**Hand-over after the visit to the regional rescue service**

They search collapsed buildings and want to look inside before people go in. They need a wheeled snake robot: a chain of short jointed modules on wheels, driven from outside and watched by camera. They will take two a year.

What they need:
- Passes through a hole 180 mm square, and turns back on itself in a passage 550 mm wide.
- At most 2 m long when straight (their van) and 11 kg (one person carries it).
- Climbs a single step of 0.8 m and a 15° ramp of dry concrete.
- Drives at 0.25 m/s on a level floor.
- Runs 1.3 hours on a charge. They own chargers for 14.8 V lithium packs with XT60 plugs, so packs must suit these and unplug by hand.
- Sees ahead and behind. Picture and control go over their Wi-Fi, with no tether.
- Shapes itself to uneven ground; the operator won't steer every joint.
- Doesn't hang up on slab edges or loose timber.
- Has a stop on the robot. Pressed, or with a cable torn, the robot must go limp, as it may be lying against a casualty.
- Works in dry dust. Water isn't asked for.
- Carries nothing but its own cameras.

Money: bought parts and outside work up to €22,000 a robot, and €2,000 once for all tooling.

Our shop is a small prototype works with milling, turning, welding, sheet metal and desktop printers. Nearby suppliers do castings, plastic and rubber mouldings, powder printing, gears, springs, laser cutting, anodising and circuit boards.

# The design

**How long a chain, and how it bends**

A snake can push itself along by winding, but a hole of 180 leaves no width to wind in. So the wheels drive and the joints only shape the body.

Each module needs a yaw and a pitch joint. A universal joint with crossing axes would need a geared differential of our own, eight or nine times over, and two robots a year can't pay for that. I alternate single joints instead, each a bought servo with a horn on one face and an idler on the other. The distance between axes follows from the servo: 52.1 from axis to case back, 2 of gap, webs of 2 and 3, and 31.4 for the next servo to swing in. That makes 90.5, or 181 a module.

The passage sets the yaw range. Three joints at 60° put the two halves of the body 181 × (sin 60° + sin 120°) = 313 apart, so the turn is 463 wide with a body of 150. With 45° it takes four joints and 587, which is too wide. I take ±65°. Pitch gets ±113°, so the body can fold over an edge.

The step sets the number of modules. With the head module lying on the step, the axle behind it must be 850 up. Four upright modules reach 50 + 724 = 774; five reach 955. Allowing 10 N a module, a lean of 10° loads the foot joint with about 6.4 N m, including the head module reaching forward. Two modules on the ground hold down only 20 N × 0.18 m = 3.6 N m and would tip; three hold 30 N × 0.27 m = 8.1 N m. So it is one, five and three: nine modules, 1,729 long. A tenth would fit the van, but costs three more servos and a kilogram.

**What a joint can lift**

Two modules held out level ask 20 N × 0.18 m = 3.6 N m, three ask 8.1 and four 14.5. The servo I choose stalls at 10 N m and lasts at about 2. It can therefore lift two or three modules for a few seconds, and never half the robot. The robot has to rear in stages and keep its standing part near plumb. Raising the fifth module with 50 N plumb on its end still asks 50 × 0.181 + 10 × 0.09 = 10 N m, the whole stall and more than the 8.1 that hold the foot, so the standing part must then lean back. A larger servo would lengthen and load every module. I leave out brakes, because a limp body is what the stop must give. The price is that a raised part sinks when power goes. On a high step that is six modules, 60 N, with a reach of 6 × 181 + 50 = 1,136, so the control, not in the model yet, must refuse to rear until the operator has confirmed on the cameras that nobody is within 1.2 m of the foot. The top of a high step is hidden from the floor, so the robot must first rear 1.2 m short of it and look over; close to a casualty this can rule out a climb. The rescue service has yet to be asked about this.

**One wheel drives, the other carries the battery**

At 65° of yaw, a wheel on the inside of the bend has 90.5 − y·tan 32.5° of radius, where y is the distance from the centre plane. At the driven tyre's outer edge, 63 out, that is 50.4; at 75 it is 42.7. So the wheels are 100 across, and everything outboard of the tyres is domed.

Driving both wheels of every axle would take the room that the batteries need. On the ramp the robot needs 90 N × sin 15° = 23 N. Shared by ten driven wheels, that is 0.12 N m each, against 0.6 lasting and 3.1 at stall. One driven wheel per axle is enough, with two at the tail and none at the head. The driven side alternates so that the pull stays balanced. The wheel servo reaches into the dished wheel.

On the other side only the rim turns, round a fixed drum that holds a pack of 58 × 31 × 28. The rim runs on a thin bearing of 76.2 × 88.9. A plain plastic ring would be cheaper, but at a friction of 0.3 it drags about a quarter of the wheel's load, and dust would grind it.

The head's two wheels are plain acetal discs without tyres, so that the head slides on a step's face while it rears.

**Power and signals**

One large pack in the tail would have to feed 17 joint servos through the last joint: with 4 A fuses, up to 68 A in a cable that bends. Ten packs, one in each module and a tenth in the tail, keep the trunk cable at 5 mm with only ground, data and two control lines. Nine packs of 0.85 Ah and one of 1.8 Ah give 140 Wh. Over 1.3 hours a wheel pack may deliver 0.65 A on average, or 0.52 with a fifth kept in reserve.

Each module has a node board and a switch board, and the tail has a pair of its own. Servos get power only while the trunk's RUN line is above 7 V. The stop button feeds that line from the tail, so a press leaves them all limp. A torn trunk does so only ahead of the tear. Each of the nine bellies between the wheels has a sensor board with four reflectors and two rangers. Head and tail each have a camera and a small Wi-Fi computer; a stick computer in the tail, also on Wi-Fi, commands the chain.

The trunk arches over each pitch joint, with 185 between clamps. I estimate that full pitch takes 182, so this length must be tried on the first joint.

**Metal where it bends, nylon where it is shaped**

Forks are 3 mm and servo frames 2 mm 5052-H32, laser-cut and bent. Milled forks would be stiffer, but most of the block would become chips. Fork and frame meet web to web with four screws. Two 3 mm spring pins, 32 apart, take the twist: 10 N m / 32 mm = 312 N each. At stall the five horn screws may bear in shear, 10 N m / (5 × 11 mm) = 182 N each.

Covers, skids, brackets and housings are 17 different shapes. Moulding them would break the tooling budget many times over, so they are sintered in PA12, which also gives me bosses and cable notches free. Most wheel parts are turned from ABS, which takes glue for the tyres and is a quarter lighter than acetal. The tyre is the one moulded part: 18 a robot from one small mould.

Between the wheels' circles is a gap of 81 where a slab edge could rise. Smooth skids fill it, 33.5 below the axles and 16.5 off the floor, running from inside one wheel's circle to inside the next.

**Putting it together**

Each frame is screwed and pinned to its fork while empty, because the servo then covers the screws. The head's frame is only screwed, to the head housing. Boards go into their side covers, and these go onto the yaw servos. The links join from head to tail: a notch in each fork slides over the horn and idler bosses and guides it to its screws. Each axle between head and tail gets its wheel servo, drum and wheels before the next link joins. The trunk is laid with the joints bent and clamped last. A wheel pack comes out after one lock screw and a screwed cover, and its plug stands outside where fingers reach it.

**Against the brief**

- Hole of 180: met. It is 150 wide and 120 high; the soft cable loops rise to about 140 by my estimate.
- Turn in 550: met, 463, and 512 while the bend passes from one joint to the next (181 × (sin 30° + sin 90° + sin 150°) + 150).
- 2 m and 11 kg: met, 1.73 m and 9.2 kg.
- Step of 0.8 m: the geometry fits; a lift that stays well under stall must be worked out and then tested, and people near the foot or on the step can rule it out.
- Ramp: torque is ample. Half the weight sits on driven wheels, so the tyres need a grip of 0.54; to be tested.
- Speed: met. 400°/s gives 0.35 m/s unloaded, and about 0.28 at a fifth of stall torque.
- 1.3 hours: to be tested against the 0.52 A.
- Packs and plugs: met, all ten.
- Cameras both ways, no tether, no payload: fitted so, but the model has no lamps, and in a dark building each camera needs one. Wi-Fi reach through rubble is to be tested.
- Following the ground: sensors are fitted; the control is to be written and tested.
- Not hanging up: to be tested on timber and slabs.
- Limp on stop: the circuit cuts every servo's power. How stiff the unpowered 225:1 gears stay isn't shown; it must be measured, and too stiff a joint needs a freer servo. A switch transistor that fails closed would keep its module live, so it needs a second in series. Limp with a torn trunk: missed in part. The servos behind the tear keep their power until the software finds the front modules silent, or someone presses the stop. A torn servo lead cuts off only its own servo, and a torn pack lead ahead of the tail only its own module. Before release, trunk and boards must be changed so that a tear in any cable leaves the whole chain limp. RUN has to go up to the head and back, with the switch boards fed from the way back, which takes one more core in trunk and ribbons. Still to be worked out are how to keep torn cores that touch from closing this loop, how a torn pack lead opens it, and how a torn servo lead does, as that lead's four cores are all in use. The model still has the trunk and boards without this change.
- Dry dust: to be tested. The servos have no seals, and this is my main worry for life. If dust gets in, horns and idlers need seals.
- Cost and tooling: not costed; quotes must be added up against €22,000 and €2,000 before release. Bought servos, bent sheet, printing and a single mould serve them.

Some play also stays open. Above an estimated 4.4 N m a fork slips on its horn until the screws bear, by up to a degree when the load reverses (0.2 of clearance at a radius of 11). Rearing goes past that, so the fork needs closer holes, or proof that its screws stay tight.

design.py (build123d, millimetres) builds the pieces and their assembly, and ends with product, the parts list, where each made piece names the folder of its shop programs. Its other words: bodies: what moves as one, the first standing still; joins: how the copies of a body hold; joints: a tree, each at 0 in the pose drawn; rolls: how it runs on the floor; cables: drawn only; order: each copy with the way it comes from, and how far; show: about six seconds of the product at work; along: threaded on before the wire is fixed; yearly: how many are made in a year; spec: the ratings, loads, sizes and flows of such a product; drives: what moves each axis; tools: tool points with their payload. Part 1 of 3:

FILE: design.py
"""Wheeled snake robot: nine modules, 17 joint servos, ten driven, eight passive and two dummy wheels.

In a link's own frame x runs toward the tail, y to the robot's right and z up, from the joint that leads the link.
Link 0 is the head, odd links are narrow (yaw fork and pitch servo), even links are wide (pitch fork, wheels and
yaw servo), and link 17 is the tail.
"""

import math
from collections import defaultdict

from build123d import *


LINK = 90.5
MODULES = 9
YAW_RANGE, PITCH_RANGE = 65, 113
YAW_POSE = [29.5, -8, -54.5, -47.5, -0.5, 3.5, 49, 38.5, 13]
PITCH_POSE = [13, -49, 37, -43, 31.6, -28.7, 19, -28]
ROOT, ROOT_HEADING, ROOT_TILT = 8, 18, -16

# Joint servo: output axis along z, case toward -x
SERVO_W, SERVO_L, SERVO_H, SERVO_NOSE = 40.2, 65.1, 46, 13
SERVO_BACK = SERVO_NOSE - SERVO_L
FLANGE_Z, CORE_W, CORE_BACK = 19.5, 27.4, -44.5
SIDE_HOLES = [(x, y) for x in (4, -18) for y in (-17.3, 17.3)]
END_HOLES = [(-48.5, -11), (-48.5, 11)]
TAP_DEPTH = 6
HORN_D, HORN_T, HORN_Z, HORN_CIRCLE, BOSS_D, BOSS_H = 28, 4, 26, 22, 12, 2
HORN_ANGLES, IDLER_ANGLES = (-90, -45, 0, 45, 90), (-90, 0, 90)
SOCKET_X, PLUG_L, PLUG_W, PLUG_IN, PLUG_OUT, PLUG_GRIP = -37.5, 12.5, 5, 5, 2.4, 0.04
IDLER_BORE, IDLER_OD, IDLER_B, IDLER_SEAT_Z, IDLER_PRESS = 6, 10, 3, 23.5, 0.01  # MR106 ball bearing
IDLER_FLOAT, FORK_LEAD = 0.3, 0.6  # the idler's bearing slides this far each way on its stub and takes up the fork's width; chamfers lead fork and frame on
STUB_END = IDLER_SEAT_Z + IDLER_B + IDLER_FLOAT

# Wheel servo: output axis along z, case toward -x
DRIVE_W, DRIVE_L, DRIVE_H, DRIVE_NOSE = 35.6, 50.6, 35.5, 11.5
DRIVE_FLANGE_Z, DRIVE_CORE_W, DRIVE_CORE_BACK = 14.5, 24, -36
DRIVE_HOLES = [(x, y) for x in (4, -30) for y in (-15, 15)]
DRIVE_SOCKET = (-20, -10)  # x and z
HUB_D, HUB_T, HUB_Z, HUB_CIRCLE, HUB_PILOT = 22, 4, 21, 16, 8

# Frames and forks
SHEET, SHEET_R, FORK_T, FORK_R = 2, 2, 3, 4  # in 5052-H32 forks and frames stay under 0.6 of yield at a servo's stall
M2_CLEAR, M25_CLEAR, M25, M25_PITCH, TAPPING_PILOT, TAPPING_CLEAR, CLINCH_HOLE = 2.2, 2.7, 2.5, 0.45, 1.7, 2.4, 4.2
M25_MEDIUM = 2.9  # ISO 273 medium, where screws far apart pass a printed piece
WEB_X = LINK + SERVO_BACK - 2 * SHEET  # where a fork's web meets a frame's
WEB_HOLES = [(y, z) for y in (-11, 11) for z in (-11, 11)]
WEB_WINDOW = 14  # a mandrel in both webs' windows centres them while they are screwed
PIN_D, PIN_L, PIN_WALL, PIN_CHAMFER, PIN_SLOT = 3, 6, 0.6, 0.6, 0.36  # spring pin ISO 8752
PIN_CIRCLE = 32  # two pins through both webs carry a link's twist, 310 N each at 10 N m
FRAME_W, FRAME_TIP, FRAME_GAP = 42, -13, 28  # legs short enough for the gooseneck punch
FRAME_HOLES = END_HOLES + [(x, y) for x, y in SIDE_HOLES if x < FRAME_TIP]
YAW_FORK_W, YAW_FORK_TIP = 34, -3.5
PITCH_FORK_W, PITCH_FORK_TIP = 36, -27
NOTCH_D = BOSS_D + 0.6
FORK_Y = HORN_Z + FORK_T
MOUNT_HOLES = [(x, z) for x in (-22.5, 22.5) for z in (-11, 11)]
BRIDGE_X, BRIDGE_PITCH, BRIDGE_L, BRIDGE_H = 23, 18, 7, 7
BRIDGE_SEAT, BRIDGE_SINK_D = 5, 5.2  # its screws are sunk, so that the tail's battery lid passes over them
TRUNK, SLEEVED, CLAMPED = 5, 4, 0.9  # the trunk, the pitch servo's lead, and the share of a cable's diameter that a clamp leaves
CLAMP_Z, CLAMP_HALF, CLAMP_BODY, CLAMP_FRONT, CLAMP_FLARE = (-3, 5), 8.2, 3.5, -4, 5.4  # the trunk's end clamp, from its axis
CLAMP_SEAT, CLAMP_SLOPE, CLAMP_EAR, CLAMP_EAR_T, CLAMP_SCREWS = 3.6, 30, 2.6, 2, [(-5.8, 0), (5.8, 0)]  # its screws slope, so a driver clears the far cheek

# Cheeks: the covers on both sides of a yaw servo
CHEEK = [(36, 38), (43, 43.2), (57, 44), (86, 33), (108, 20), (110, 14.6)]
CHEEK_Z, CHEEK_WALL, CHEEK_ROOM_Z = 23, 1.8, 21
PORT_AT, PORT_L, PORT_D = (63, -3), 10, 6

# Boards
PCB_T = 1.6
CARD_L, CARD_H, CARD_X, CARD_Y, CARD_Z = 36, 38, 57, 32, 0  # CARD_Y: the face with the parts
CARD_HOLES = [(-14, -15), (14, -15)]
OUTLETS, OUTLET_PEG, OUTLET_PEG_D = (-12, 12), 4.6, 3  # the servo sockets on the top edge, and their pegs' distance from it
OUTLET, OUTLET_PLUG, OUTLET_NOSE, LATCH_TOP = (9.65, 9.9, 7.4), (6.85, 7.7, 8.3), 6.3, 10.3  # Micro-Fit 3.0, 43045-0400 and 43025-0400
TRUNK_NOTCH, MOUTH, RIBBON_PLUG, SMALL_PLUG_OUT = (12, 6), 2.2, 20, 2  # JST GH: from a board's face to their middle; the widest; how far a plug stands out
PACK_PADS, PACK_WIRE_D = {1: (-2.7, -3), -1: (2.7, -3)}, 1.75  # the pads for the pack's plus and minus
PACK_NOTCH = (68.8, 35.5)  # where the pack's leads pass the cheek's roof, side by side
CHEEK_CLAMP = (CARD_X, CARD_Y - MOUTH, CHEEK_Z)  # straight over the trunk's socket
SENSOR_BOARD, SENSOR_Z, SENSOR_HOLES, SENSOR_SOCKET = (22, 56), -28, [(-7.5, -24.5), (7.5, 24.5)], -22
SENSOR_ROWS, EMITTER_Y, RECEIVER_Y, EYE_D, RANGER_Y = (-6.5, 6.5), 14.5, 9, 2.1, 23  # the reflectors' lenses look down through the board

# Skids: the belly runs flat from inside one wheel's circle, then up a ramp to inside the next one's
SKID_Z, SKID_FLOOR, SKID_EDGE, SKID_NOSE_R, SKID_GAP = -33.5, 3.5, 2.5, 9, 1.2
SKID = [(35.5, 36), (43, 42), (57, 42.5), (83, 32.5)]
SKID_SCREWS = [(46, 38), (78, 29)]
SKID_RAMP = [(28.5, SKID_Z), (47, -22)]  # under a narrow link

# Wheels: z is the distance from the robot's centre plane
WHEEL_D, TYRE_W, TYRE_R, TYRE_SEAT, TYRE_STRETCH, LIP_D, LIP_W = 100, 14, 1, 94, 1, 96, 1
PEG_D, PEG_L, PEG_COUNT = 5, 2, 12  # pegs key the bonded tyre to its rim
DRIVEN_TYRE_Z, PASSIVE_TYRE_Z, HALF_WIDTH = 49, 46, 75
DISH_D, DISH_Z, DISH_T, DISH_FLAT_D, DOME_R = 89, 70, 3, 68, 15
LIGHT_D, LIGHT_CIRCLE, LIGHT_COUNT = 10, 50, 6
HUB_RING_D, HUB_RING_BORE, HUB_SINK = 25, 8.3, 4.5  # a black ring under the hub screws: at 0.2 N m each the ABS bears 13 MPa at most
DRIVE_Y = DISH_Z - HUB_Z
BOX_HALF, BOX_TOP, BOX_END, BOX_BEVEL, EAR_HALF, EAR_Z, EAR_T = 22, 41.5, 46.5, 3, 26, 16, 5
RING_BORE, RING_OD, RING_B, RING_Z = 76.2, 88.9, 6.35, 50  # four-point bearing of the KA030 size
INNER_SHOULDER, OUTER_SHOULDER, RIM_SEAT, DRUM_SEAT = 80, 85.5, RING_OD - 0.1, RING_BORE - 0.1  # the ring that turns is the tight one
BARB, BARB_RAMP, BARB_W, KEEPER_GAP = 0.45, 1.5, 2, 5  # the keeper's
DRUM_Z, DRUM_FLOOR, DRUM_BORE, DRUM_END, DRUM_PILOT = 35, 3, 70.5, 69, 16
DRUM_BOSS, DRUM_BACK, POCKET, POCKET_R = 71, 42, (61, 33), 3.5  # a pocket in the drum's boss keys the pack
THREAD_D, THREAD_PITCH, THREAD_Z, THREAD_END, RELIEF_W = 76, 1, 58.5, 63.5, 2.5  # M76 x 1
LEAD_SLOT_Z, LEAD_SLOT_L, LEAD_SLOT_W = 23.5, 21, 10  # passes the pack's XT60 plug
SIDE_POCKET_L = 40  # lightens the drum's boss on both sides of the pack, as wide as that slot
O_RING_BORE, O_RING_CORD, O_RING_Z, O_RING_SEAT = 74, 1.5, 57.6, 77.1  # a dust seal, squeezed 10% and greased with silicone
LOCK_D, LOCK_PITCH, LOCK_L, LOCK_Z, LOCK_TIP, LOCK_BITE = 3, 0.5, 10, 65.8, 0.4, 0.54  # a cone-point screw under the cover locks it to the drum
SERRATION_STEP, SERRATION_D, SERRATION_DEPTH, SERRATION_Z = 3, 1.5, 0.6, 64.5  # round the drum's collar; one step is 0.008 of the cover's travel
COVER_D, COVER_Z, COVER_R, COVER_T = 95, 61.5, 11, 3
CARRIER_HALF, CARRIER_TOP = 14, 28
DUMMY_Z, DUMMY_W, DUMMY_EDGE = 49, 13, 2
DUMMY_WEB, DUMMY_RIM, DUMMY_BOSS_D, DUMMY_BOSS_L = 3, 93, 24, 8  # hollow on the side toward the head
DUMMY_BORE, STUB_D, STUB_HEAD, STUB_HEAD_T, STUB_PLAY, STUB_HOLE, STUB_SINK = 10, 9.9, 16, 2.5, 0.2, 4.5, 9

# Packs and plugs
PACK, TAIL_PACK, PAD, PAD_SQUEEZE = (58, 31, 28), (70, 52, 26), (52, 30, 3), 1
CUSHION_T, CUSHION_SQUEEZE = 6, 2  # with the pad it lets a pack swell by 3
XT60, XT60_Y, XT60_POLES, TIE_W, TIE_T, TIE_X = (24, 8, 16), 37.5, 4, 2.5, 1, 9
XT60_HEEL, XT60_TILT = (47.5, 28), 25  # the pack's half stands up where two fingers can pinch it, and clears the cheek ahead at full yaw and pitch
SADDLE_X, SADDLE_SCREW, SADDLE_PEG = 37.5, 41, 46
USB_A, USB_MICRO = ((12, 4.5, 9), (16, 8, 12)), ((6.9, 1.8, 4.5), (10.5, 6, 10))  # shell and angled grip: width, height, length

# Head and tail
WALL = 2.5
CAMERA, LENS_D, LENS_L, CAMERA_SCREWS = (16, 74, 26), 25, 6, [(-8, -22), (-8, 22)]
REAR_CAMERA_W, REAR_CAMERA_SCREWS, REAR_CAMERA_SUNK = 44, [(-8, -16), (-8, 16)], 3  # its bezel stays inside the tyres' circle
LINTEL_Z = 17
TRAY, TRAY_HOLES = (80, 52, 3), [(x, y) for x in (-36, 36) for y in (-23, 23)]
TRAY_RECESS, TRAY_GAP, TRAY_RIM, TRAY_OPENING, TRAY_POST_H = 0.5, 0.3, 3, (67, 46), 9  # it lies in a rebate above the skid line, on a ledge all round
TRAY_RIB_PITCH, TRAY_RIBS, TRAY_RIB, TRAY_VENT_D = 11.6, 6, (2, 2.5), 2.5
FLOOR_Z, CHIN_Z = SKID_Z + TRAY_RECESS + TRAY[2], -19
VIDEO, VIDEO_Y, VIDEO_HOLES = (65, 30), -7.5, [(x, y) for x in (-29, 29) for y in (-11.5, 11.5)]
CONVERTER, CONVERTER_AT, CONVERTER_HOLES = (36, 12), (15, 16), [(-15, 0), (15, 0)]
POST_H, VIDEO_PORTS, VIDEO_PORT_H, TRAY_HEAD = 3.5, (-21, -9), 2.8, 4.2  # micro-USB sockets for the camera and for 5 V; the tray's countersunk screws
HEAD_HALF, HEAD_FRONT, HEAD_TOP, SHELF_Z, HEAD_PACK_X = 48, -41, 40, 19, 8
FACE_SLOPE, FACE_L, FACE_SCREWS = 48, 31, (6, 28)
FACE_HOLES, FACE_HOLE_D = (6, 19, 24.5, 30, 44), 2  # on each side of each screw
HEAD_HOOD = [(-19.5, 40), (-22.5, 44), (-22.5, 46), (-7, 55), (20, 57), (42, 50), (42, 40)]
FLUTE_PITCH, FLUTE_W, FLUTE_DEPTH = 1.6, 0.8, 0.3  # the fine ribs on the hood's brow
HEAD_HOOD_SCREWS = [(-22, 35), (22, 35)]
HEAD_XT60_AT = (41.5, XT60_Y, 25.7)  # the board's half stands out behind the housing
TAIL_REAR, TAIL_TOP, COWL_X, COWL_HALF, TAIL_TRAY_X = 133.5, 31, 117.5, 41, 79
TAIL_WALL, SOCKET_RELIEF = 3.5, (98, 109, -7, 3)  # under the stick computer the side walls carry the wheels; the right one is relieved behind the node board's socket
LEAD_NOTCH, LEAD_NOTCH_R = (58, 63.5, 11), 2.5  # a wheel servo's lead is laid into it from above: its sides and its rounded root
TAIL_CARD = (88, 21, -2)  # the boards lie with their sockets forward, under the stick computer
TAIL_CLAMP, TRUNK_WINDOW = (42.6, -41, 26), (44, 56, -6, 9)  # the trunk comes down left of the battery lid, and passes the wall through a window that takes its plug
STICK, STICK_X, STICK_Y, STICK_PORTS, TAIL_FLANGE = (88, 32, 12), 84, 10.2, (2, 17), 5  # its micro-USB and USB-A ports are on its left
ADAPTER, ADAPTER_AT, ADAPTER_HOLES = (25, 15), (48.5, 23, -6), [(-9.5, -4.5), (9.5, -4.5)]
LID_FRONT, LID_REAR, LID_HALF, LID_TOP, LID_FLANGE = -12, 64, 29, 63, 37
LID_SCREWS, LID_NOSE_SCREWS = [(x, y) for x in (42, 54) for y in (-33, 33)], [(6, -32), (6, 32)]
LID_VENTS = [(19, -14, 12), (19, 14, 12), (7, 0, 12), (43, 0, 7)]
LID_SLIT = (26.5, 11, 1.2)
TAIL_XT60_X, TAIL_TIE_X, HATCH_AT, HATCH = 97, -3, (111, 51), (28, 40)  # fingers reach the plug through a hatch in the hood's slope
TAIL_HOOD, HOOD_SLOPE = [(59, 69), (78, 70), (94, 68), (TAIL_REAR, 28.5)], 45
TAIL_HOOD_SCREWS = [(129.5, -35.5), (129.5, 35.5)]
HOOD_TOE_SCREWS, HOOD_TOE_T, HOOD_CORNER_R = LID_SCREWS[2:], 4, 5  # the hood's toes lie under the lid's rear screws
BUTTON_AT, BUTTON_D, BUTTON_NUT, BUTTON_WELL = (125, 34, 30), 8, 10, 14  # on the hood's slope, inboard of the tyre: stop on the right, power on the left
STOP_CAP, POWER_CAP = (11, 8), (9, 4)  # across and high: the stop stands proud of hood and tyres

CUT = Mode.SUBTRACT
UP = (Align.CENTER, Align.CENTER, Align.MIN)
X, Y, Z = Vector(1, 0, 0), Vector(0, 1, 0), Vector(0, 0, 1)


def plan(z):
    """Sketch plane (x, y) at height z; its normal is +z."""
    return Plane.XY.offset(z)


def side(y):
    """Sketch plane (x, z) at y; its normal is -y."""
    return Plane.XZ.offset(-y)


def cross(x):
    """Sketch plane (y, z) at x; its normal is +x."""
    return Plane.YZ.offset(x)


def polar(circle, angles):
    return [(circle / 2 * math.cos(math.radians(a)), circle / 2 * math.sin(math.radians(a))) for a in angles]


def block(x0, x1, y0, y1, z0, z1, mode=Mode.ADD):
    with Locations(((x0 + x1) / 2, (y0 + y1) / 2, (z0 + z1) / 2)):
        Box(abs(x1 - x0), abs(y1 - y0), abs(z1 - z0), mode=mode)


def rounds(plane, spots, d, length, mode=Mode.ADD):
    """Posts, or with CUT holes, from a plane along its normal."""
    with BuildSketch(plane) as circles:
        with Locations(*spots):
            Circle(d / 2)
    extrude(circles.sketch, amount=length, dir=plane.z_dir, mode=mode)


def outline(plane, corners, radius=0, inset=0):
    """A polygon, drawn in by inset, with rounded corners. A corner (u, v, r) has a radius of its own."""
    points = [c[:2] for c in corners]
    clockwise = sum(a[0] * b[1] - a[1] * b[0] for a, b in zip(points, points[1:] + points[:1])) < 0
    with BuildSketch(plane) as sketch:
        Polygon(*(points[::-1] if clockwise else points), align=None)
        for corner in corners:
            if r := corner[2] if len(corner) > 2 else radius:
                fillet(sketch.vertices().sort_by_distance((*corner[:2], 0))[0], r)
        if inset:
            offset(amount=-inset, kind=Kind.INTERSECTION)
    return sketch.sketch


def rectangle(u0, u1, v0, v1):
    return [(u0, v0), (u1, v0), (u1, v1), (u0, v1)]


def both_sides(half):
    """A whole outline from the corners on one side of the first axis."""
    return half + [(c[0], -c[1], *c[2:]) for c in half[::-1]]


def turned(profile):
    """A body of revolution about z from corners (diameter, z) or (diameter, z, fillet)."""
    with BuildPart() as body:
        revolve(outline(Plane.XZ, [(c[0] / 2, *c[1:]) for c in profile]), axis=Axis.Z)
    return body.part


# ---------------------------------------------------------------- standard parts

def hex_socket(top, across, depth):
    with BuildSketch(plan(top)) as socket:
        RegularPolygon(across / 2, 6, major_radius=False)
    extrude(socket.sketch, amount=-depth, mode=CUT)


def make_button_screw(length):  # ISO 7380 M2.5
    with BuildPart() as screw:
        add(turned([(0, -length), (M25, -length), (M25, 0), (4.7, 0), (4.7, 0.4), (2.6, 1.4), (0, 1.4)]))
        hex_socket(1.4, 1.5, 0.9)
    return screw.part


def make_countersunk_screw(d, length):  # ISO 10642
    with BuildPart() as screw:
        add(turned([(0, -length), (d, -length), (d, -0.62 * d), (2.24 * d, 0), (0, 0)]))
        hex_socket(0, 0.6 * d, 0.4 * d)
    return screw.part


def make_tapping_screw(length, tip):  # pan head, 2.2; tip: the diameter that its point tapers to
    with BuildPart() as screw:
        add(turned([(0, -length), (tip, -length), (2.2, 2.2 - tip - length), (2.2, 0), (4.2, 0), (4.2, 1), (2.8, 1.8), (0, 1.8)]))
    return screw.part


def make_tray_screw():  # ISO 7050, 2.2 x 9.5
    with BuildPart() as screw:
        add(turned([(0, -9.5), (0.4, -9.5), (2.2, -7.74), (2.2, -1), (TRAY_HEAD, 0), (0, 0)]))
    return screw.part


LOCK_CONE = (LOCK_D - LOCK_TIP) / 2


def make_lock_screw():  # ISO 4027; z = 0 is its tip
    with BuildPart() as screw:
        add(turned([(0, 0), (LOCK_TIP, 0), (LOCK_D, LOCK_CONE), (LOCK_D, LOCK_L), (0, LOCK_L)]))
        hex_socket(LOCK_L, 1.5, 2)
    return screw.part


def make_idler_screw():  # ISO 7380-2 M3 x 6
    with BuildPart() as screw:
        add(turned([(0, -6), (3, -6), (3, 0), (7, 0), (7, 0.6), (5.2, 0.6), (3, 1.6), (0, 1.6)]))
        hex_socket(1.6, 2, 1)
    return screw.part


def make_spring_pin():  # as driven in; its slot faces -y
    with BuildPart() as pin:
        with Locations((0, 0, -PIN_L / 2)):
            Cylinder(PIN_D / 2, PIN_L)
            chamfer(pin.edges().filter_by(GeomType.CIRCLE), PIN_CHAMFER, PIN_WALL / 2)
            Cylinder(PIN_D / 2 - PIN_WALL, PIN_L, mode=CUT)
        block(-PIN_SLOT / 2, PIN_SLOT / 2, -PIN_D, 0, -PIN_L, 0, CUT)
    return pin.part


def make_ring(bore, d, z0, z1):
    with BuildPart() as ring:
        with BuildSketch(plan(z0)):
            Circle(d / 2)
            Circle(bore / 2, mode=CUT)
        extrude(amount=z1 - z0)
    return ring.part


def make_o_ring():
    with BuildPart() as ring:
        Torus((O_RING_BORE + O_RING_CORD) / 2, O_RING_CORD / 2)
    return ring.part


def make_clinch_nut():  # M2.5; its shank lies in the sheet under z = 0
    with BuildPart() as nut:
        add(turned([(M25, -0.9), (CLINCH_HOLE, -0.9), (CLINCH_HOLE, 0), (6.3, 0), (6.3, 1.5), (M25, 1.5)]))
    return nut.part


def make_bearing_ring(bore, d, width, outer):
    pitch, gap, middle, ball = (bore + d) / 2, (d - bore) / 20, width / 2, (d - bore) / 8
    back, race = (d, pitch + gap) if outer else (bore, pitch - gap)
    with BuildPart() as ring:
        add(turned([(back, 0), (race, 0), (race, middle - ball), (race + 2 * ball, middle), (race, middle + ball), (race, width), (back, width)]))
    return ring.part


# ---------------------------------------------------------------- bought units

def make_joint_servo_case():
    half, recess = SERVO_W / 2, HORN_Z - HORN_T - 0.5
    with BuildPart() as case:
        extrude(outline(plan(-FLANGE_Z), both_sides([(SERVO_BACK, half, 2), (8.5, half), (SERVO_NOSE, half - 4.5)])), amount=2 * FLANGE_Z)
        chamfer(case.edges().filter_by(Plane.XY), FORK_LEAD)
        extrude(outline(plan(-SERVO_H / 2), both_sides([(CORE_BACK, CORE_W / 2, 2), (SERVO_NOSE, CORE_W / 2)])), amount=SERVO_H)
        for way in (1, -1):
            rounds(plan(way * recess), [(0, 0)], HORN_D + 1, way * 2, CUT)
            rounds(plan(way * FLANGE_Z), SIDE_HOLES + END_HOLES, M25, -way * TAP_DEPTH, CUT)
            block(SOCKET_X - PLUG_L / 2, SOCKET_X + PLUG_L / 2, way * (half - PLUG_IN), way * half, -PLUG_W / 2, PLUG_W / 2, CUT)
            for z in (-13, 13):  # the reliefs behind the flanges
                block(SERVO_BACK + 4, 7, way * (half - 1), way * half, z - 2.5, z + 2.5, CUT)
        rounds(plan(recess), [(0, 0)], 8.1, -8, CUT)
        rounds(plan(-recess), [(0, 0)], IDLER_BORE + 1.2, recess - IDLER_SEAT_Z + IDLER_FLOAT)  # the idler's stub
        rounds(plan(-recess), [(0, 0)], IDLER_BORE, recess - STUB_END)
        rounds(plan(-STUB_END), [(0, 0)], 3, 8, CUT)
    return case.part


HORN_EDGE = [(HORN_D, HORN_Z - FORK_LEAD), (HORN_D - 2 * FORK_LEAD, HORN_Z)]


def make_joint_servo_horn():
    under, top = HORN_Z - HORN_T, HORN_Z + BOSS_H
    with BuildPart() as horn:
        add(turned([(0, under - 8), (8, under - 8), (8, under), (HORN_D, under), *HORN_EDGE, (BOSS_D, HORN_Z), (BOSS_D, top - 0.4),
                    (BOSS_D - 0.8, top), (5.5, top), (5.5, top + 1.4), (0, top + 1.4)]))
        hex_socket(top + 1.4, 2.5, 1.3)
        rounds(plan(HORN_Z), polar(HORN_CIRCLE, range(0, 360, 45)), M25, -HORN_T, CUT)
    return horn.part


def make_idler():
    under, top, seat = HORN_Z - HORN_T, HORN_Z + BOSS_H, IDLER_OD - IDLER_PRESS
    with BuildPart() as idler:
        add(turned([(IDLER_OD - 1.2, under), (HORN_D, under), *HORN_EDGE, (BOSS_D, HORN_Z), (BOSS_D, top), (IDLER_OD + 0.6, top),
                    (seat, top - 0.3), (seat, IDLER_SEAT_Z), (IDLER_OD - 1.2, IDLER_SEAT_Z)]))
        rounds(plan(HORN_Z), polar(HORN_CIRCLE, range(0, 360, 45)), M25, -HORN_T, CUT)
    return idler.part


def make_wheel_servo_case():
    half, back, (x, z) = DRIVE_W / 2, DRIVE_NOSE - DRIVE_L, DRIVE_SOCKET
    with BuildPart() as case:
        extrude(outline(plan(-DRIVE_FLANGE_Z), rectangle(back, DRIVE_NOSE, -half, half), 3), amount=2 * DRIVE_FLANGE_Z)
        extrude(outline(plan(-DRIVE_H / 2), rectangle(DRIVE_CORE_BACK, DRIVE_NOSE, -DRIVE_CORE_W / 2, DRIVE_CORE_W / 2), 2), amount=DRIVE_H)
        rounds(plan(HUB_Z - HUB_T - 0.5), [(0, 0)], HUB_D + 2.6, 2, CUT)
        rounds(plan(HUB_Z - HUB_T), [(0, 0)], 6.1, -7, CUT)
        rounds(plan(-DRIVE_FLANGE_Z), DRIVE_HOLES, M25, TAP_DEPTH, CUT)
        for way in (1, -1):
            block(x - PLUG_L / 2, x + PLUG_L / 2, way * (half - PLUG_IN), way * half, z - PLUG_W / 2, z + PLUG_W / 2, CUT)
    return case.part


def make_wheel_servo_horn():
    under, top = HUB_Z - HUB_T, HUB_Z + DISH_T
    with BuildPart() as horn:
        add(turned([(0, under - 6.5), (6, under - 6.5), (6, under), (HUB_D, under), (HUB_D, HUB_Z), (HUB_PILOT, HUB_Z), (HUB_PILOT, top - 0.4),
                    (HUB_PILOT - 0.8, top), (4.5, top), (4.5, top + 2), (0, top + 2)]))
        hex_socket(top + 2, 2, 1.2)
        rounds(plan(HUB_Z), HUB_HOLES, 2, -HUB_T, CUT)
    return horn.part


def make_servo_plug():  # four poles at 2.5 pitch; z = 0 is the servo's side
    with BuildPart() as plug:
        with Locations((0, 0, -PLUG_IN)):
            Box(PLUG_L, PLUG_W + PLUG_GRIP, PLUG_IN + PLUG_OUT, align=UP)
    return plug.part


def make_board_socket():  # on a board's face at z = 0, with its mouth at y = 0
    width, length, height = OUTLET
    with BuildPart() as socket:
        block(-width / 2, width / 2, -length, 0, 0, height)
        block(-OUTLET_PLUG[0] / 2, OUTLET_PLUG[0] / 2, -OUTLET_NOSE, 0, 1, height - 1, CUT)
        rounds(plan(0), [(0, -OUTLET_PEG)], OUTLET_PEG_D - 0.2, -PCB_T)
    return socket.part


def make_board_plug():  # in its socket's coordinates
    (width, length, height), middle = OUTLET_PLUG, OUTLET[2] / 2
    with BuildPart() as plug:
        block(-width / 2, width / 2, 0, length, middle - height / 2, middle + height / 2)
        block(-width / 2, width / 2, -OUTLET_NOSE, 0, 1 - PLUG_GRIP / 2, OUTLET[2] - 1 + PLUG_GRIP / 2)
        block(-1.7, 1.7, 1, 3, middle, LATCH_TOP)  # the latch rocks on this root
        block(-1.7, 1.7, -4, length, LATCH_TOP - 1.2, LATCH_TOP)
    return plug.part


def make_usb_plug(shell, grip):  # angled; z = 0 is the socket's mouth
    with BuildPart() as plug:
        Box(*grip, align=UP)
        fillet(plug.edges().filter_by(Axis.Z), 1.5)
        block(-shell[0] / 2, shell[0] / 2, -(shell[1] + PLUG_GRIP) / 2, (shell[1] + PLUG_GRIP) / 2, -shell[2], 0)
    return plug.part


def usb_port(plane, shell):
    extrude(outline(plane, rectangle(-shell[0] / 2, shell[0] / 2, -shell[1] / 2, shell[1] / 2)), amount=shell[2], dir=-plane.z_dir, mode=CUT)


def make_pack(size):
    with BuildPart() as pack:
        Box(*size, align=UP)
        fillet(pack.edges().filter_by(Axis.X), 2.5)
    return pack.part


def make_xt60():  # both halves, mated, standing on a narrow side
    length, width, height = XT60
    with BuildPart() as plug:
        extrude(outline(cross(-length / 2), [(-width / 2, 0), (width / 2, 0), (width / 2, height - 2.5), (1.5, height), (-1.5, height), (-width / 2, height - 2.5)]), amount=length)
        for x in (-7, 3):  # finger grips
            for way in (1, -1):
                block(x - 2.5, x + 2.5, way * (width / 2 - 0.6), way * width / 2, 3, height - 4, CUT)
    return plug.part


def make_tie():  # closed round an XT60 plug and the plate under it
    half, top = XT60[1] / 2, XT60[2]
    with BuildPart() as tie:
        extrude(outline(cross(-TIE_W / 2), rectangle(-half - TIE_T, half + TIE_T, -SHEET - TIE_T, top + TIE_T), TIE_T), amount=TIE_W)
        block(-TIE_W, TIE_W, -half, half, -SHEET, top, CUT)
        block(-2.3, 2.3, -2.5, 2.5, top + TIE_T / 2, top + 3.6)
    return tie.part


def make_camera(width, screws):  # looks along +x from its face at x = 0
    depth, _, height = CAMERA
    with BuildPart() as camera:
        extrude(outline(cross(-depth), rectangle(-width / 2, width / 2, -height / 2, height / 2), 1.5), amount=depth)
        rounds(cross(0), [(0, 0)], LENS_D, LENS_L)
        chamfer(camera.edges().group_by(Axis.X)[-1], 1.2)
        rounds(cross(LENS_L), [(0, 0)], 15, -3, CUT)
        rounds(cross(0), [(width / 2 - 7, 4)], 2.5, -0.8, CUT)  # microphone
        rounds(plan(height / 2), screws, M25, -TAP_DEPTH, CUT)
    return camera.part


def make_lens():
    with BuildPart() as lens:
        add(turned([(0, 0), (12, 0), (12, 1.4), (7, 2.5), (0, 2.8)]))
    return lens.part


def make_module(size, holes, parts):
    """A bought circuit module: its board, and blocks (x, y, length, width, height) for its chips and sockets."""
    with BuildPart() as module:
        with BuildSketch():
            RectangleRounded(*size, 2)
        extrude(amount=PCB_T)
        rounds(plan(0), holes, M25_CLEAR, PCB_T, CUT)
        for x, y, length, width, height in parts:
            with Locations((x, y, PCB_T)):
                Box(length, width, height, align=UP)
    return module.part


VIDEO_USB = [side(VIDEO[1] / 2).reverse().shift_origin((x, VIDEO[1] / 2, PCB_T + VIDEO_PORT_H / 2)) for x in VIDEO_PORTS]
STICK_USB = [side(-STICK[1] / 2).shift_origin((x, -STICK[1] / 2, STICK[2] / 2)) for x in STICK_PORTS]


def make_video_module():
    sockets = [(x, VIDEO[1] / 2 - 3, 8, 6, VIDEO_PORT_H) for x in VIDEO_PORTS]
    with BuildPart() as module:
        add(make_module(VIDEO, VIDEO_HOLES, [(4, 0, 12, 12, 1.4), (22, 0, 9, 12, 1.5), (-14, -3, 9, 9, 1.5), *sockets]))
        for port in VIDEO_USB:
            usb_port(port, USB_MICRO[0])
    return module.part


def make_converter():
    return make_module(CONVERTER, CONVERTER_HOLES, [(0, 0, 7, 7, 4), (7, 0, 4, 4, 1.5)])


def make_bus_adapter():
    return make_module(ADAPTER, ADAPTER_HOLES, [(-6, 4.5, 6, 4, 2), (0, -3, 5, 5, 1.5), (6.5, 4.5, 10, 6, 4.5)])


def make_foam_pad(thickness):
    with BuildPart() as pad:
        Box(*PAD[:2], thickness, align=UP)
    return pad.part


def make_stick_computer():
    with BuildPart() as stick:
        Box(*STICK, align=UP)
        fillet(stick.edges().filter_by(Axis.X), 1.5)
        with Locations((28, 0, STICK[2])):
            with GridLocations(3, 0, 5, 1):
                Box(1.2, 18, 2, mode=CUT)  # fan grille
        for port, plug in zip(STICK_USB, (USB_MICRO, USB_A)):
            usb_port(port, plug[0])
    return stick.part


def make_button():  # the panel's face is z = 0
    with BuildPart() as button:
        add(turned([(0, -14), (BUTTON_D - 1.5, -14), (BUTTON_D - 1.5, -8), (BUTTON_D, -8), (BUTTON_D, 0), (11, 0), (11, 1.5), (0, 1.5)]))
    return button.part


def make_button_cap(d, top):
    with BuildPart() as cap:
        add(turned([(0, 1.5), (d, 1.5), (d, top, 1.5), (0, top)]))
    return cap.part


def make_button_nut():
    with BuildPart() as nut:
        with BuildSketch():
            RegularPolygon(BUTTON_NUT / 2, 6, major_radius=False)
            Circle(BUTTON_D / 2, mode=CUT)
        extrude(amount=2)
    return nut.part


# ---------------------------------------------------------------- bent sheet

def channel(plane, web, tip, inside, thickness, radius):
    """The section of a U: its web's outer face at u = web, its legs' ends at u = tip, their inner faces at v = +-inside."""
    inner = web + math.copysign(thickness, tip - web)
    return outline(plane, [(tip, inside + thickness), (web, inside + thickness, radius + thickness), (web, -inside - thickness, radius + thickness),
                           (tip, -inside - thickness), (tip, -inside), (inner, -inside, radius), (inner, inside, radius), (tip, inside)])


def fork_leg(plane, tip, width, corner):
    """A fork's leg seen along its joint: the notch slides over the boss of horn or idler and guides the fork to its screws."""
    half, lead = NOTCH_D / 2, 1
    with BuildSketch(plane) as leg:
        add(outline(Plane.XY, both_sides([(WEB_X, width / 2), (tip, width / 2, corner)])))
        add(outline(Plane.XY, both_sides([(0, half), (tip + lead, half), (tip, half + lead)])), mode=CUT)
        Circle(half, mode=CUT)
    return leg.sketch


LEVEL_PINS, UPRIGHT_PINS = polar(PIN_CIRCLE, (0, 180)), polar(PIN_CIRCLE, (90, 270))  # a narrow link's frame lies on its side


def make_servo_frame():  # in the servo's coordinates; bent over a gauge, 0 to 0.3 wider than the servo, and drawn as its screws close it
    web, top = WEB_X - LINK, FLANGE_Z + SHEET
    with BuildPart() as frame:
        extrude(channel(side(FRAME_W / 2), web, FRAME_TIP, FLANGE_Z, SHEET, SHEET_R), amount=FRAME_W)
        extrude(outline(plan(-top), both_sides([(web, FRAME_W / 2), (FRAME_TIP, FRAME_W / 2, 2), (FRAME_TIP, FRAME_GAP / 2, 1), (CORE_BACK - 0.3, FRAME_GAP / 2, 2)])),
                amount=2 * top, mode=Mode.INTERSECT)
        rounds(plan(-top), FRAME_HOLES, M25_CLEAR, 2 * top, CUT)
        rounds(cross(web), WEB_HOLES, M25_CLEAR, SHEET, CUT)
        rounds(cross(web), LEVEL_PINS, PIN_D, SHEET, CUT)
        rounds(cross(web), [(0, 0)], WEB_WINDOW, SHEET, CUT)
    return frame.part


BRIDGE_HOLES = [(BRIDGE_X, -BRIDGE_PITCH / 2), (BRIDGE_X, BRIDGE_PITCH / 2)]


def make_yaw_fork():
    with BuildPart() as fork:
        extrude(channel(side(YAW_FORK_W / 2), WEB_X, YAW_FORK_TIP, HORN_Z, FORK_T, FORK_R), amount=YAW_FORK_W)
        extrude(fork_leg(plan(-FORK_Y), YAW_FORK_TIP, YAW_FORK_W, 5), amount=2 * FORK_Y, mode=Mode.INTERSECT)
        rounds(plan(FORK_Y), polar(HORN_CIRCLE, HORN_ANGLES), M25_CLEAR, -FORK_T, CUT)
        rounds(plan(-FORK_Y), polar(HORN_CIRCLE, IDLER_ANGLES), M25_CLEAR, FORK_T, CUT)
        rounds(plan(FORK_Y), BRIDGE_HOLES, M25, -2 * FORK_Y, CUT)  # for the cable bridge above and the skid below
        rounds(cross(WEB_X), WEB_HOLES, M25, -FORK_T, CUT)
        rounds(cross(WEB_X), UPRIGHT_PINS, PIN_D, -FORK_T, CUT)
        rounds(cross(WEB_X), [(0, 0)], WEB_WINDOW, -FORK_T, CUT)
    return fork.part


def make_pitch_fork():
    with BuildPart() as fork:
        extrude(channel(plan(-PITCH_FORK_W / 2), WEB_X, PITCH_FORK_TIP, HORN_Z, FORK_T, FORK_R), amount=PITCH_FORK_W)
        extrude(fork_leg(side(FORK_Y), PITCH_FORK_TIP, PITCH_FORK_W, 5), amount=2 * FORK_Y, mode=Mode.INTERSECT)
        rounds(side(FORK_Y), polar(HORN_CIRCLE, HORN_ANGLES), M25_CLEAR, FORK_T, CUT)
        rounds(side(-FORK_Y), polar(HORN_CIRCLE, IDLER_ANGLES), M25_CLEAR, -FORK_T, CUT)
        rounds(side(FORK_Y), MOUNT_HOLES, M25, 2 * FORK_Y, CUT)
        rounds(cross(WEB_X), WEB_HOLES, M25, -FORK_T, CUT)
        rounds(cross(WEB_X), LEVEL_PINS, PIN_D, -FORK_T, CUT)
        rounds(cross(WEB_X), [(0, 0)], WEB_WINDOW, -FORK_T, CUT)
    return fork.part


def make_face_plate():  # x runs up the slope
    with BuildPart() as plate:
        extrude(outline(plan(0), rectangle(0, FACE_L, -HEAD_HALF, HEAD_HALF), 2), amount=SHEET)
        rounds(plan(0), [(s, 0) for s in FACE_SCREWS], M25_CLEAR, SHEET, CUT)
        rounds(plan(0), [(s, way * y) for s in FACE_SCREWS for y in FACE_HOLES for way in (1, -1)], FACE_HOLE_D, SHEET, CUT)
    return plate.part


def make_battery_tray():  # the floor of the tail's battery box, with a tongue for the pack's plug
    half = XT60[1] / 2
    with BuildPart() as tray:
        extrude(outline(plan(0), both_sides([(LID_FRONT, LID_HALF - 4), (0, LID_FLANGE), (58, LID_FLANGE), (58, LID_HALF), (LID_REAR + 2, LID_HALF),
                                             (LID_REAR + 2, half), (TAIL_XT60_X + 3, half)]), 2), amount=SHEET)
        rounds(plan(0), LID_SCREWS, M25_CLEAR, SHEET, CUT)
        rounds(plan(0), LID_NOSE_SCREWS, CLINCH_HOLE, SHEET, CUT)
    return tray.part


# ---------------------------------------------------------------- wheels

def tyre_seat(z):
    """Corners of a rim from its inner lip to its outer one, for a tyre that begins at z."""
    return [(LIP_D, z - LIP_W), (LIP_D, z), (TYRE_SEAT, z), (TYRE_SEAT, z + TYRE_W), (LIP_D, z + TYRE_W)]


def radial_planes(d, z, count):
    """Planes that touch a cylinder at even steps; their normals point outward."""
    return [Plane((x, y, z), x_dir=(0, 0, 1), z_dir=(x, y, 0)) for x, y in polar(d, range(0, 360, 360 // count))]


def peg_planes(z):
    return radial_planes(TYRE_SEAT, z, PEG_COUNT)


def peg_holes(tyre_z):
    for plane in peg_planes(tyre_z + TYRE_W / 2):
        rounds(plane, [(0, 0)], PEG_D, -2 * PEG_L, CUT)


def make_tyre():  # drawn a little under its seat, as it is moulded
    bore = TYRE_SEAT - TYRE_STRETCH
    with BuildPart() as tyre:
        add(turned([(bore, -TYRE_W / 2), (WHEEL_D, -TYRE_W / 2, TYRE_R), (WHEEL_D, TYRE_W / 2, TYRE_R), (bore, TYRE_W / 2)]))
        for plane in peg_planes(0):
            rounds(plane, [(0, 0)], PEG_D, -PEG_L)
    return tyre.part


WHEEL_FACE, HUB_BORE, DISH_R = DISH_Z + DISH_T, HUB_PILOT + 0.1, (DISH_D - DISH_FLAT_D) / 2
HUB_HOLES, LIGHT_HOLES = polar(HUB_CIRCLE, range(0, 360, 45)), polar(LIGHT_CIRCLE, range(0, 360, 360 // LIGHT_COUNT))


def make_driven_wheel():
    seat = tyre_seat(DRIVEN_TYRE_Z)
    with BuildPart() as wheel:
        with BuildSketch(Plane.XZ):
            with BuildLine():
                rim = Polyline((DISH_D / 2, DISH_Z - DISH_R), (DISH_D / 2, seat[0][1]), *[(d / 2, z) for d, z in seat])
                dome = RadiusArc(rim @ 1, (DISH_FLAT_D / 2, WHEEL_FACE), -DOME_R)
                hub = Polyline(dome @ 1, (HUB_BORE / 2, WHEEL_FACE), (HUB_BORE / 2, DISH_Z), (DISH_FLAT_D / 2, DISH_Z))
                RadiusArc(hub @ 1, rim @ 0, DISH_R)
            make_face()
        revolve(axis=Axis.Z)
        rounds(plan(DISH_Z), HUB_HOLES, M2_CLEAR, DISH_T, CUT)
        rounds(plan(DISH_Z), LIGHT_HOLES, LIGHT_D, DISH_T, CUT)
        peg_holes(DRIVEN_TYRE_Z)
    return wheel.part


def make_hub_ring():  # clamps the wheel's web to the horn; its countersinks centre it
    with BuildPart() as ring:
        with BuildSketch():
            Circle(HUB_RING_D / 2)
            Circle(HUB_RING_BORE / 2, mode=CUT)
        extrude(amount=SHEET)
        with Locations(plan(SHEET)), Locations(*HUB_HOLES):
            CounterSinkHole(M2_CLEAR / 2, HUB_SINK / 2, SHEET, 90)
    return ring.part


LEAD_IN = 0.4
RIM_END, RING_END = PASSIVE_TYRE_Z + TYRE_W + LIP_W, RING_Z + RING_B
KEEPER_D, KEEPER_END, BARB_D, BARB_END = RIM_SEAT - 0.1, RIM_END - LEAD_IN, RIM_SEAT + 2 * BARB, RING_END + BARB_W
GROOVE_D, GROOVE_END, KEEPER_GAP_AT = BARB_D + 0.2, BARB_END + 0.1, [((OUTER_SHOULDER + BARB_D) / 4, 0)]
FLOOR_TOP, THREAD_CORE, DRUM_RELIEF_Z, DRUM_SINK = DRUM_Z + DRUM_FLOOR, THREAD_D - 1.6 * THREAD_PITCH, THREAD_Z - RELIEF_W, 2.24 * M25
ROOM_Z, SERRATIONS = DRUM_BACK + DRUM_FLOOR, polar(THREAD_CORE - 2 * SERRATION_DEPTH + SERRATION_D, range(0, 360, SERRATION_STEP))
COVER_THREAD_Z, COVER_RELIEF_D, COVER_ROOM = THREAD_END + 0.5, THREAD_D + LEAD_IN, THREAD_D - THREAD_PITCH
COVER_RELIEF_END, LOCK_SEAT = 2 * LOCK_Z - COVER_THREAD_Z, Plane((0, THREAD_CORE / 2, LOCK_Z), x_dir=Z, z_dir=Y)
LOCK_MOUTH = LOCK_SEAT.offset((COVER_D - THREAD_CORE) / 2)


def make_passive_rim():
    seat = tyre_seat(PASSIVE_TYRE_Z)
    with BuildPart() as rim:
        add(turned([(OUTER_SHOULDER, seat[0][1]), *seat, (LIP_D, RIM_END), (RIM_SEAT + 2 * LEAD_IN, RIM_END), (RIM_SEAT, RIM_END - LEAD_IN),
                    (RIM_SEAT, GROOVE_END), (GROOVE_D, GROOVE_END), (GROOVE_D, RING_END), (RIM_SEAT, RING_END), (RIM_SEAT, RING_Z), (OUTER_SHOULDER, RING_Z)]))
        peg_holes(PASSIVE_TYRE_Z)
    return rim.part


def make_bearing_keeper():  # a split ring: it snaps by hand into the rim's groove behind the outer ring
    with BuildPart() as keeper:
        add(turned([(OUTER_SHOULDER, RING_END), (KEEPER_D - LEAD_IN, RING_END), (BARB_D, RING_END + BARB_RAMP), (BARB_D, BARB_END), (KEEPER_D, BARB_END),
                    (KEEPER_D, KEEPER_END), (OUTER_SHOULDER, KEEPER_END)]))
        rounds(plan(RING_END), KEEPER_GAP_AT, KEEPER_GAP, KEEPER_END - RING_END, CUT)
    return keeper.part


def make_battery_drum():  # x along the link; y points down when it is fitted
    with BuildPart() as drum:
        add(turned([(DRUM_PILOT, DRUM_Z), (DRUM_BOSS, DRUM_Z), (DRUM_BOSS, DRUM_BACK), (INNER_SHOULDER, DRUM_BACK), (INNER_SHOULDER, RING_Z), (DRUM_SEAT, RING_Z),
                    (DRUM_SEAT, DRUM_RELIEF_Z), (THREAD_CORE, DRUM_RELIEF_Z), (THREAD_CORE, THREAD_Z), (THREAD_D, THREAD_Z), (THREAD_D, THREAD_END),
                    (THREAD_CORE, THREAD_END + 2 * LEAD_IN), (THREAD_CORE, DRUM_END), (DRUM_BORE, DRUM_END), (DRUM_BORE, ROOM_Z), (DRUM_PILOT, ROOM_Z)]))
        with BuildSketch(plan(FLOOR_TOP)):
            RectangleRounded(*POCKET, POCKET_R)
            with Locations((0, -LEAD_SLOT_Z), (0, LEAD_SLOT_Z)):
                SlotOverall(SIDE_POCKET_L, LEAD_SLOT_W)
        extrude(amount=ROOM_Z - FLOOR_TOP, mode=CUT)
        with Locations(*[(x, y, FLOOR_TOP) for x, y in MOUNT_HOLES]):
            CounterSinkHole(M25_CLEAR / 2, DRUM_SINK / 2, DRUM_FLOOR, 90)
        with BuildSketch(plan(DRUM_Z)):
            with Locations((0, -LEAD_SLOT_Z)):
                SlotOverall(LEAD_SLOT_L, LEAD_SLOT_W)
        extrude(amount=ROOM_Z - DRUM_Z, mode=CUT)
        rounds(plan(SERRATION_Z), SERRATIONS, SERRATION_D, DRUM_END - SERRATION_Z, CUT)  # wherever the cover comes tight, the lock screw's cone finds one
    return drum.part

def make_battery_cover():  # screws onto the drum and clamps the bearing's inner ring
    with BuildPart() as cover:
        add(turned([(O_RING_SEAT + 2 * LEAD_IN, RING_END), (INNER_SHOULDER, RING_END), (INNER_SHOULDER, COVER_Z), (COVER_D, COVER_Z), (COVER_D, HALF_WIDTH, COVER_R),
                    (0, HALF_WIDTH), (0, HALF_WIDTH - COVER_T), (COVER_ROOM, HALF_WIDTH - COVER_T), (COVER_ROOM, COVER_RELIEF_END),
                    (COVER_RELIEF_D, COVER_RELIEF_END), (COVER_RELIEF_D, COVER_THREAD_Z), (THREAD_D, COVER_THREAD_Z),
                    (THREAD_D, THREAD_Z + LEAD_IN), (O_RING_SEAT, THREAD_Z), (O_RING_SEAT, RING_END + LEAD_IN)]))
        rounds(LOCK_MOUTH, [(0, 0)], LOCK_D, -LOCK_L, CUT)
    return cover.part


DUMMY_FACE = DUMMY_Z + DUMMY_W
DUMMY_HUB, DUMMY_FLOOR = DUMMY_FACE - DUMMY_BOSS_L, DUMMY_FACE - DUMMY_WEB
STUB_FOOT, STUB_NECK = DUMMY_HUB - STUB_PLAY, DUMMY_FACE - STUB_HEAD_T
POCKET_D, POCKET_Z = STUB_HEAD + 0.5, STUB_NECK - STUB_PLAY


def make_dummy_wheel():
    with BuildPart() as wheel:
        add(turned([(DUMMY_BORE, DUMMY_HUB), (DUMMY_BOSS_D, DUMMY_HUB), (DUMMY_BOSS_D, DUMMY_FLOOR), (DUMMY_RIM, DUMMY_FLOOR), (DUMMY_RIM, DUMMY_Z),
                    (WHEEL_D, DUMMY_Z, DUMMY_EDGE), (WHEEL_D, DUMMY_FACE, DUMMY_EDGE), (POCKET_D, DUMMY_FACE), (POCKET_D, POCKET_Z), (DUMMY_BORE, POCKET_Z)]))
    return wheel.part


def make_stub_axle():
    with BuildPart() as axle:
        add(turned([(STUB_HOLE, STUB_FOOT), (STUB_D - 2 * LEAD_IN, STUB_FOOT), (STUB_D, STUB_FOOT + LEAD_IN), (STUB_D, STUB_NECK), (STUB_HEAD, STUB_NECK),
                    (STUB_HEAD, DUMMY_FACE), (STUB_SINK, DUMMY_FACE), (STUB_HOLE, DUMMY_FACE - (STUB_SINK - STUB_HOLE) / 2)]))
    return axle.part


# ---------------------------------------------------------------- printed pieces

def insert_hole(plane, spots, way):
    """Seats for M2.5 heat-set inserts, along the plane's normal (way 1) or against it."""
    rounds(plane, spots, M25 + 1, way * 5, CUT)


def make_servo_box():  # in a wide link's frame, on its right; turned about z it fits the left
    flange, wall, z = DRIVE_Y - DRIVE_FLANGE_Z, DRIVE_W / 2 + 0.3, -DRIVE_SOCKET[0]
    holes = [(y, -x) for x, y in DRIVE_HOLES]
    with BuildPart() as box:
        half = [(BOX_HALF, EAR_Z - 1, 1.5), (BOX_HALF, BOX_TOP - BOX_BEVEL), (BOX_HALF - BOX_BEVEL, BOX_TOP)]
        extrude(outline(side(BOX_END), half + [(-x, *rest) for x, *rest in half[::-1]]), amount=BOX_END - FORK_Y)
        extrude(outline(side(FORK_Y + EAR_T), rectangle(-EAR_HALF, EAR_HALF, -EAR_Z, EAR_Z), 3), amount=EAR_T)
        block(-wall, wall, FORK_Y, flange, -EAR_Z, EAR_Z)
        block(-wall, wall, flange, BOX_END, -EAR_Z, DRIVE_L - DRIVE_NOSE + 0.3, CUT)
        block(-DRIVE_CORE_W / 2 - 0.3, DRIVE_CORE_W / 2 + 0.3, FORK_Y, flange, -DRIVE_NOSE - 0.3, 0.3 - DRIVE_CORE_BACK, CUT)  # locates the servo
        rounds(side(FORK_Y), [(0, 0)], HORN_D, -2, CUT)  # room for the horn's screws
        rounds(side(FORK_Y), holes, 5.2, -2, CUT)
        for x, level in holes:
            block(0, x, FORK_Y, FORK_Y + 2, level - 2.6, level + 2.6, CUT)
        rounds(side(flange), holes + MOUNT_HOLES, M25_MEDIUM, flange - FORK_Y, CUT)
        y = DRIVE_Y + DRIVE_SOCKET[1]
        block(-BOX_HALF, BOX_HALF, y - PLUG_W / 2 - 0.5, y + PLUG_W / 2 + 0.5, z - PLUG_L / 2 - 0.5, z + PLUG_L / 2 + 0.5, CUT)  # plug windows
    return box.part


def make_drum_carrier():  # in a wide link's frame, on its right
    depth = DRUM_Z - FORK_Y
    with BuildPart() as carrier:
        extrude(outline(side(DRUM_Z), [(-EAR_HALF, -EAR_Z), (EAR_HALF, -EAR_Z), (EAR_HALF, EAR_Z), (CARRIER_HALF, EAR_Z), (CARRIER_HALF, CARRIER_TOP),
                                       (-CARRIER_HALF, CARRIER_TOP), (-CARRIER_HALF, EAR_Z), (-EAR_HALF, EAR_Z)], 2), amount=depth)
        extrude(outline(side(DRUM_Z - WALL), rectangle(-18.5, 18.5, WALL - EAR_Z - 0.5, EAR_Z - WALL + 0.5), 3), amount=depth - WALL, mode=CUT)
        rounds(side(DRUM_Z), [(0, 0)], DRUM_PILOT - 0.5, -2)  # centres the drum
        chamfer(carrier.edges().group_by(Axis.Y)[-1], LEAD_IN)
        rounds(side(DRUM_Z), MOUNT_HOLES, M25_MEDIUM, depth, CUT)
        block(-LEAD_SLOT_L / 2, LEAD_SLOT_L / 2, FORK_Y, DRUM_Z, LEAD_SLOT_Z - LEAD_SLOT_W / 2, CARRIER_TOP, CUT)  # the way out for the pack's plug
    return carrier.part


def make_cable_bridge():  # clamps the trunk, and the pitch servo's lead on either side of it
    screws = [(0, y) for x, y in BRIDGE_HOLES]
    with BuildPart() as bridge:
        with BuildSketch():
            SlotCenterToCenter(BRIDGE_PITCH, BRIDGE_L, rotation=90)
        extrude(amount=BRIDGE_H)
        extrude(outline(cross(-BRIDGE_L), rectangle(-TRUNK / 2, TRUNK / 2, -TRUNK, CLAMPED * TRUNK), 2), amount=2 * BRIDGE_L, mode=CUT)
        block(-BRIDGE_L, BRIDGE_L, -TRUNK / 2 - SLEEVED - 0.3, TRUNK / 2 + SLEEVED + 0.3, 0, CLAMPED * SLEEVED, CUT)
        rounds(plan(0), screws, M25_CLEAR, BRIDGE_H, CUT)
        rounds(plan(BRIDGE_SEAT), screws, BRIDGE_SINK_D, BRIDGE_H - BRIDGE_SEAT, CUT)
    return bridge.part


CLAMP_BORE = CLAMPED * TRUNK


def clamp_face(at):
    """The sloping face on which a trunk clamp is screwed; at lies on the trunk's axis."""
    return Plane(Pos(*at) * Pos(0, CLAMP_SEAT, 0) * Rot(90 - CLAMP_SLOPE, 0, 0))


def clamp_edge(up, out=0):
    """(y, z) from the trunk's axis, of a point so far up that face and out from it."""
    return tuple(clamp_face((0, 0, 0)).from_local_coords((0, up, out)))[1:]


def clamp_flare(at):
    top = CLAMP_Z[1]
    with Locations(at):
        add(turned([(0, top - 1), (CLAMP_BORE - 0.2, top - 1), (CLAMP_FLARE, top), (0, top)]), mode=CUT)


def clamp_seat(at):
    """A boss for the clamp's screws, and the tongue that it squeezes the trunk against. Both stand behind the plug's way in."""
    (x, y, z), face, foot = at, clamp_face(at), clamp_edge(-CLAMP_EAR)
    boss = [foot, clamp_edge(CLAMP_EAR), clamp_edge(CLAMP_EAR, -5), (10, -2.5), (10, -5), (7, -5), (4.4, -3.4), (foot[0], -3.4)]
    extrude(outline(face, rectangle(-CLAMP_HALF - 0.3, CLAMP_HALF + 0.3, -CLAMP_EAR, CLAMP_EAR + 0.3)), amount=CLAMP_EAR_T, mode=CUT)
    extrude(outline(cross(x - CLAMP_HALF), [(y + u, z + v) for u, v in boss]), amount=2 * CLAMP_HALF)
    block(x - CLAMP_BORE / 2 + 0.3, x + CLAMP_BORE / 2 - 0.3, y + CLAMP_BORE / 2, y + CLAMP_BORE / 2 + 3, z + CLAMP_Z[0], z + CLAMP_Z[1])
    clamp_flare(at)
    rounds(face, CLAMP_SCREWS, TAPPING_PILOT, -5.2, CUT)


def make_trunk_clamp():  # the trunk runs along z; with the clamp off, its plug goes straight in and out
    (low, top), face, crest = CLAMP_Z, clamp_face((0, 0, 0)), clamp_edge(CLAMP_EAR, CLAMP_EAR_T)
    section = [(CLAMP_FRONT, low), clamp_edge(low / math.cos(math.radians(CLAMP_SLOPE))), clamp_edge(CLAMP_EAR), crest, (crest[0], top), (CLAMP_FRONT, top)]
    with BuildPart() as clamp:
        extrude(outline(cross(-CLAMP_HALF), section), amount=2 * CLAMP_HALF)
        for way in (1, -1):  # the ears
            extrude(outline(face.offset(CLAMP_EAR_T), rectangle(way * CLAMP_BODY, way * 10, -10, 10)), amount=10, mode=CUT)
        with BuildSketch(plan(low)):
            SlotCenterPoint((0, TRUNK), (0, 0), CLAMP_BORE)
        extrude(amount=top - low, mode=CUT)
        clamp_flare((0, 0, 0))
        rounds(face, CLAMP_SCREWS, TAPPING_CLEAR, CLAMP_EAR_T, CUT)
    return clamp.part


XT60_SEAT = Pos(XT60_HEEL[0], 0, XT60_HEEL[1]) * Rot(0, XT60_TILT, 0) * Pos(-XT60[0] / 2, 0, 0)  # in the saddle's frame


def make_plug_saddle():  # a wedge on the cheek under the board's half of the XT60 plug, with a tunnel for the tie
    (heel, low), half = XT60_HEEL, XT60[1] / 2
    high = low + (heel - SADDLE_X) * math.tan(math.radians(XT60_TILT))
    with BuildPart() as saddle:
        extrude(outline(side(half), [(SADDLE_X, CHEEK_Z), (heel + 1, CHEEK_Z), XT60_HEEL, (SADDLE_X, high)]), amount=2 * half)
        with Locations(XT60_SEAT * Pos(TIE_X, 0, -SHEET - TIE_T * 0.65)):
            Box(TIE_W + 0.5, 2 * half, TIE_T * 1.3, mode=CUT)
        rounds(plan(CHEEK_Z), [(SADDLE_PEG, 0)], 2, -1.8)
        rounds(plan(CHEEK_Z), [(SADDLE_SCREW, 0)], TAPPING_CLEAR, 2, CUT)
        rounds(plan(CHEEK_Z + 2), [(SADDLE_SCREW, 0)], 4.8, high - CHEEK_Z, CUT)
    return saddle.part
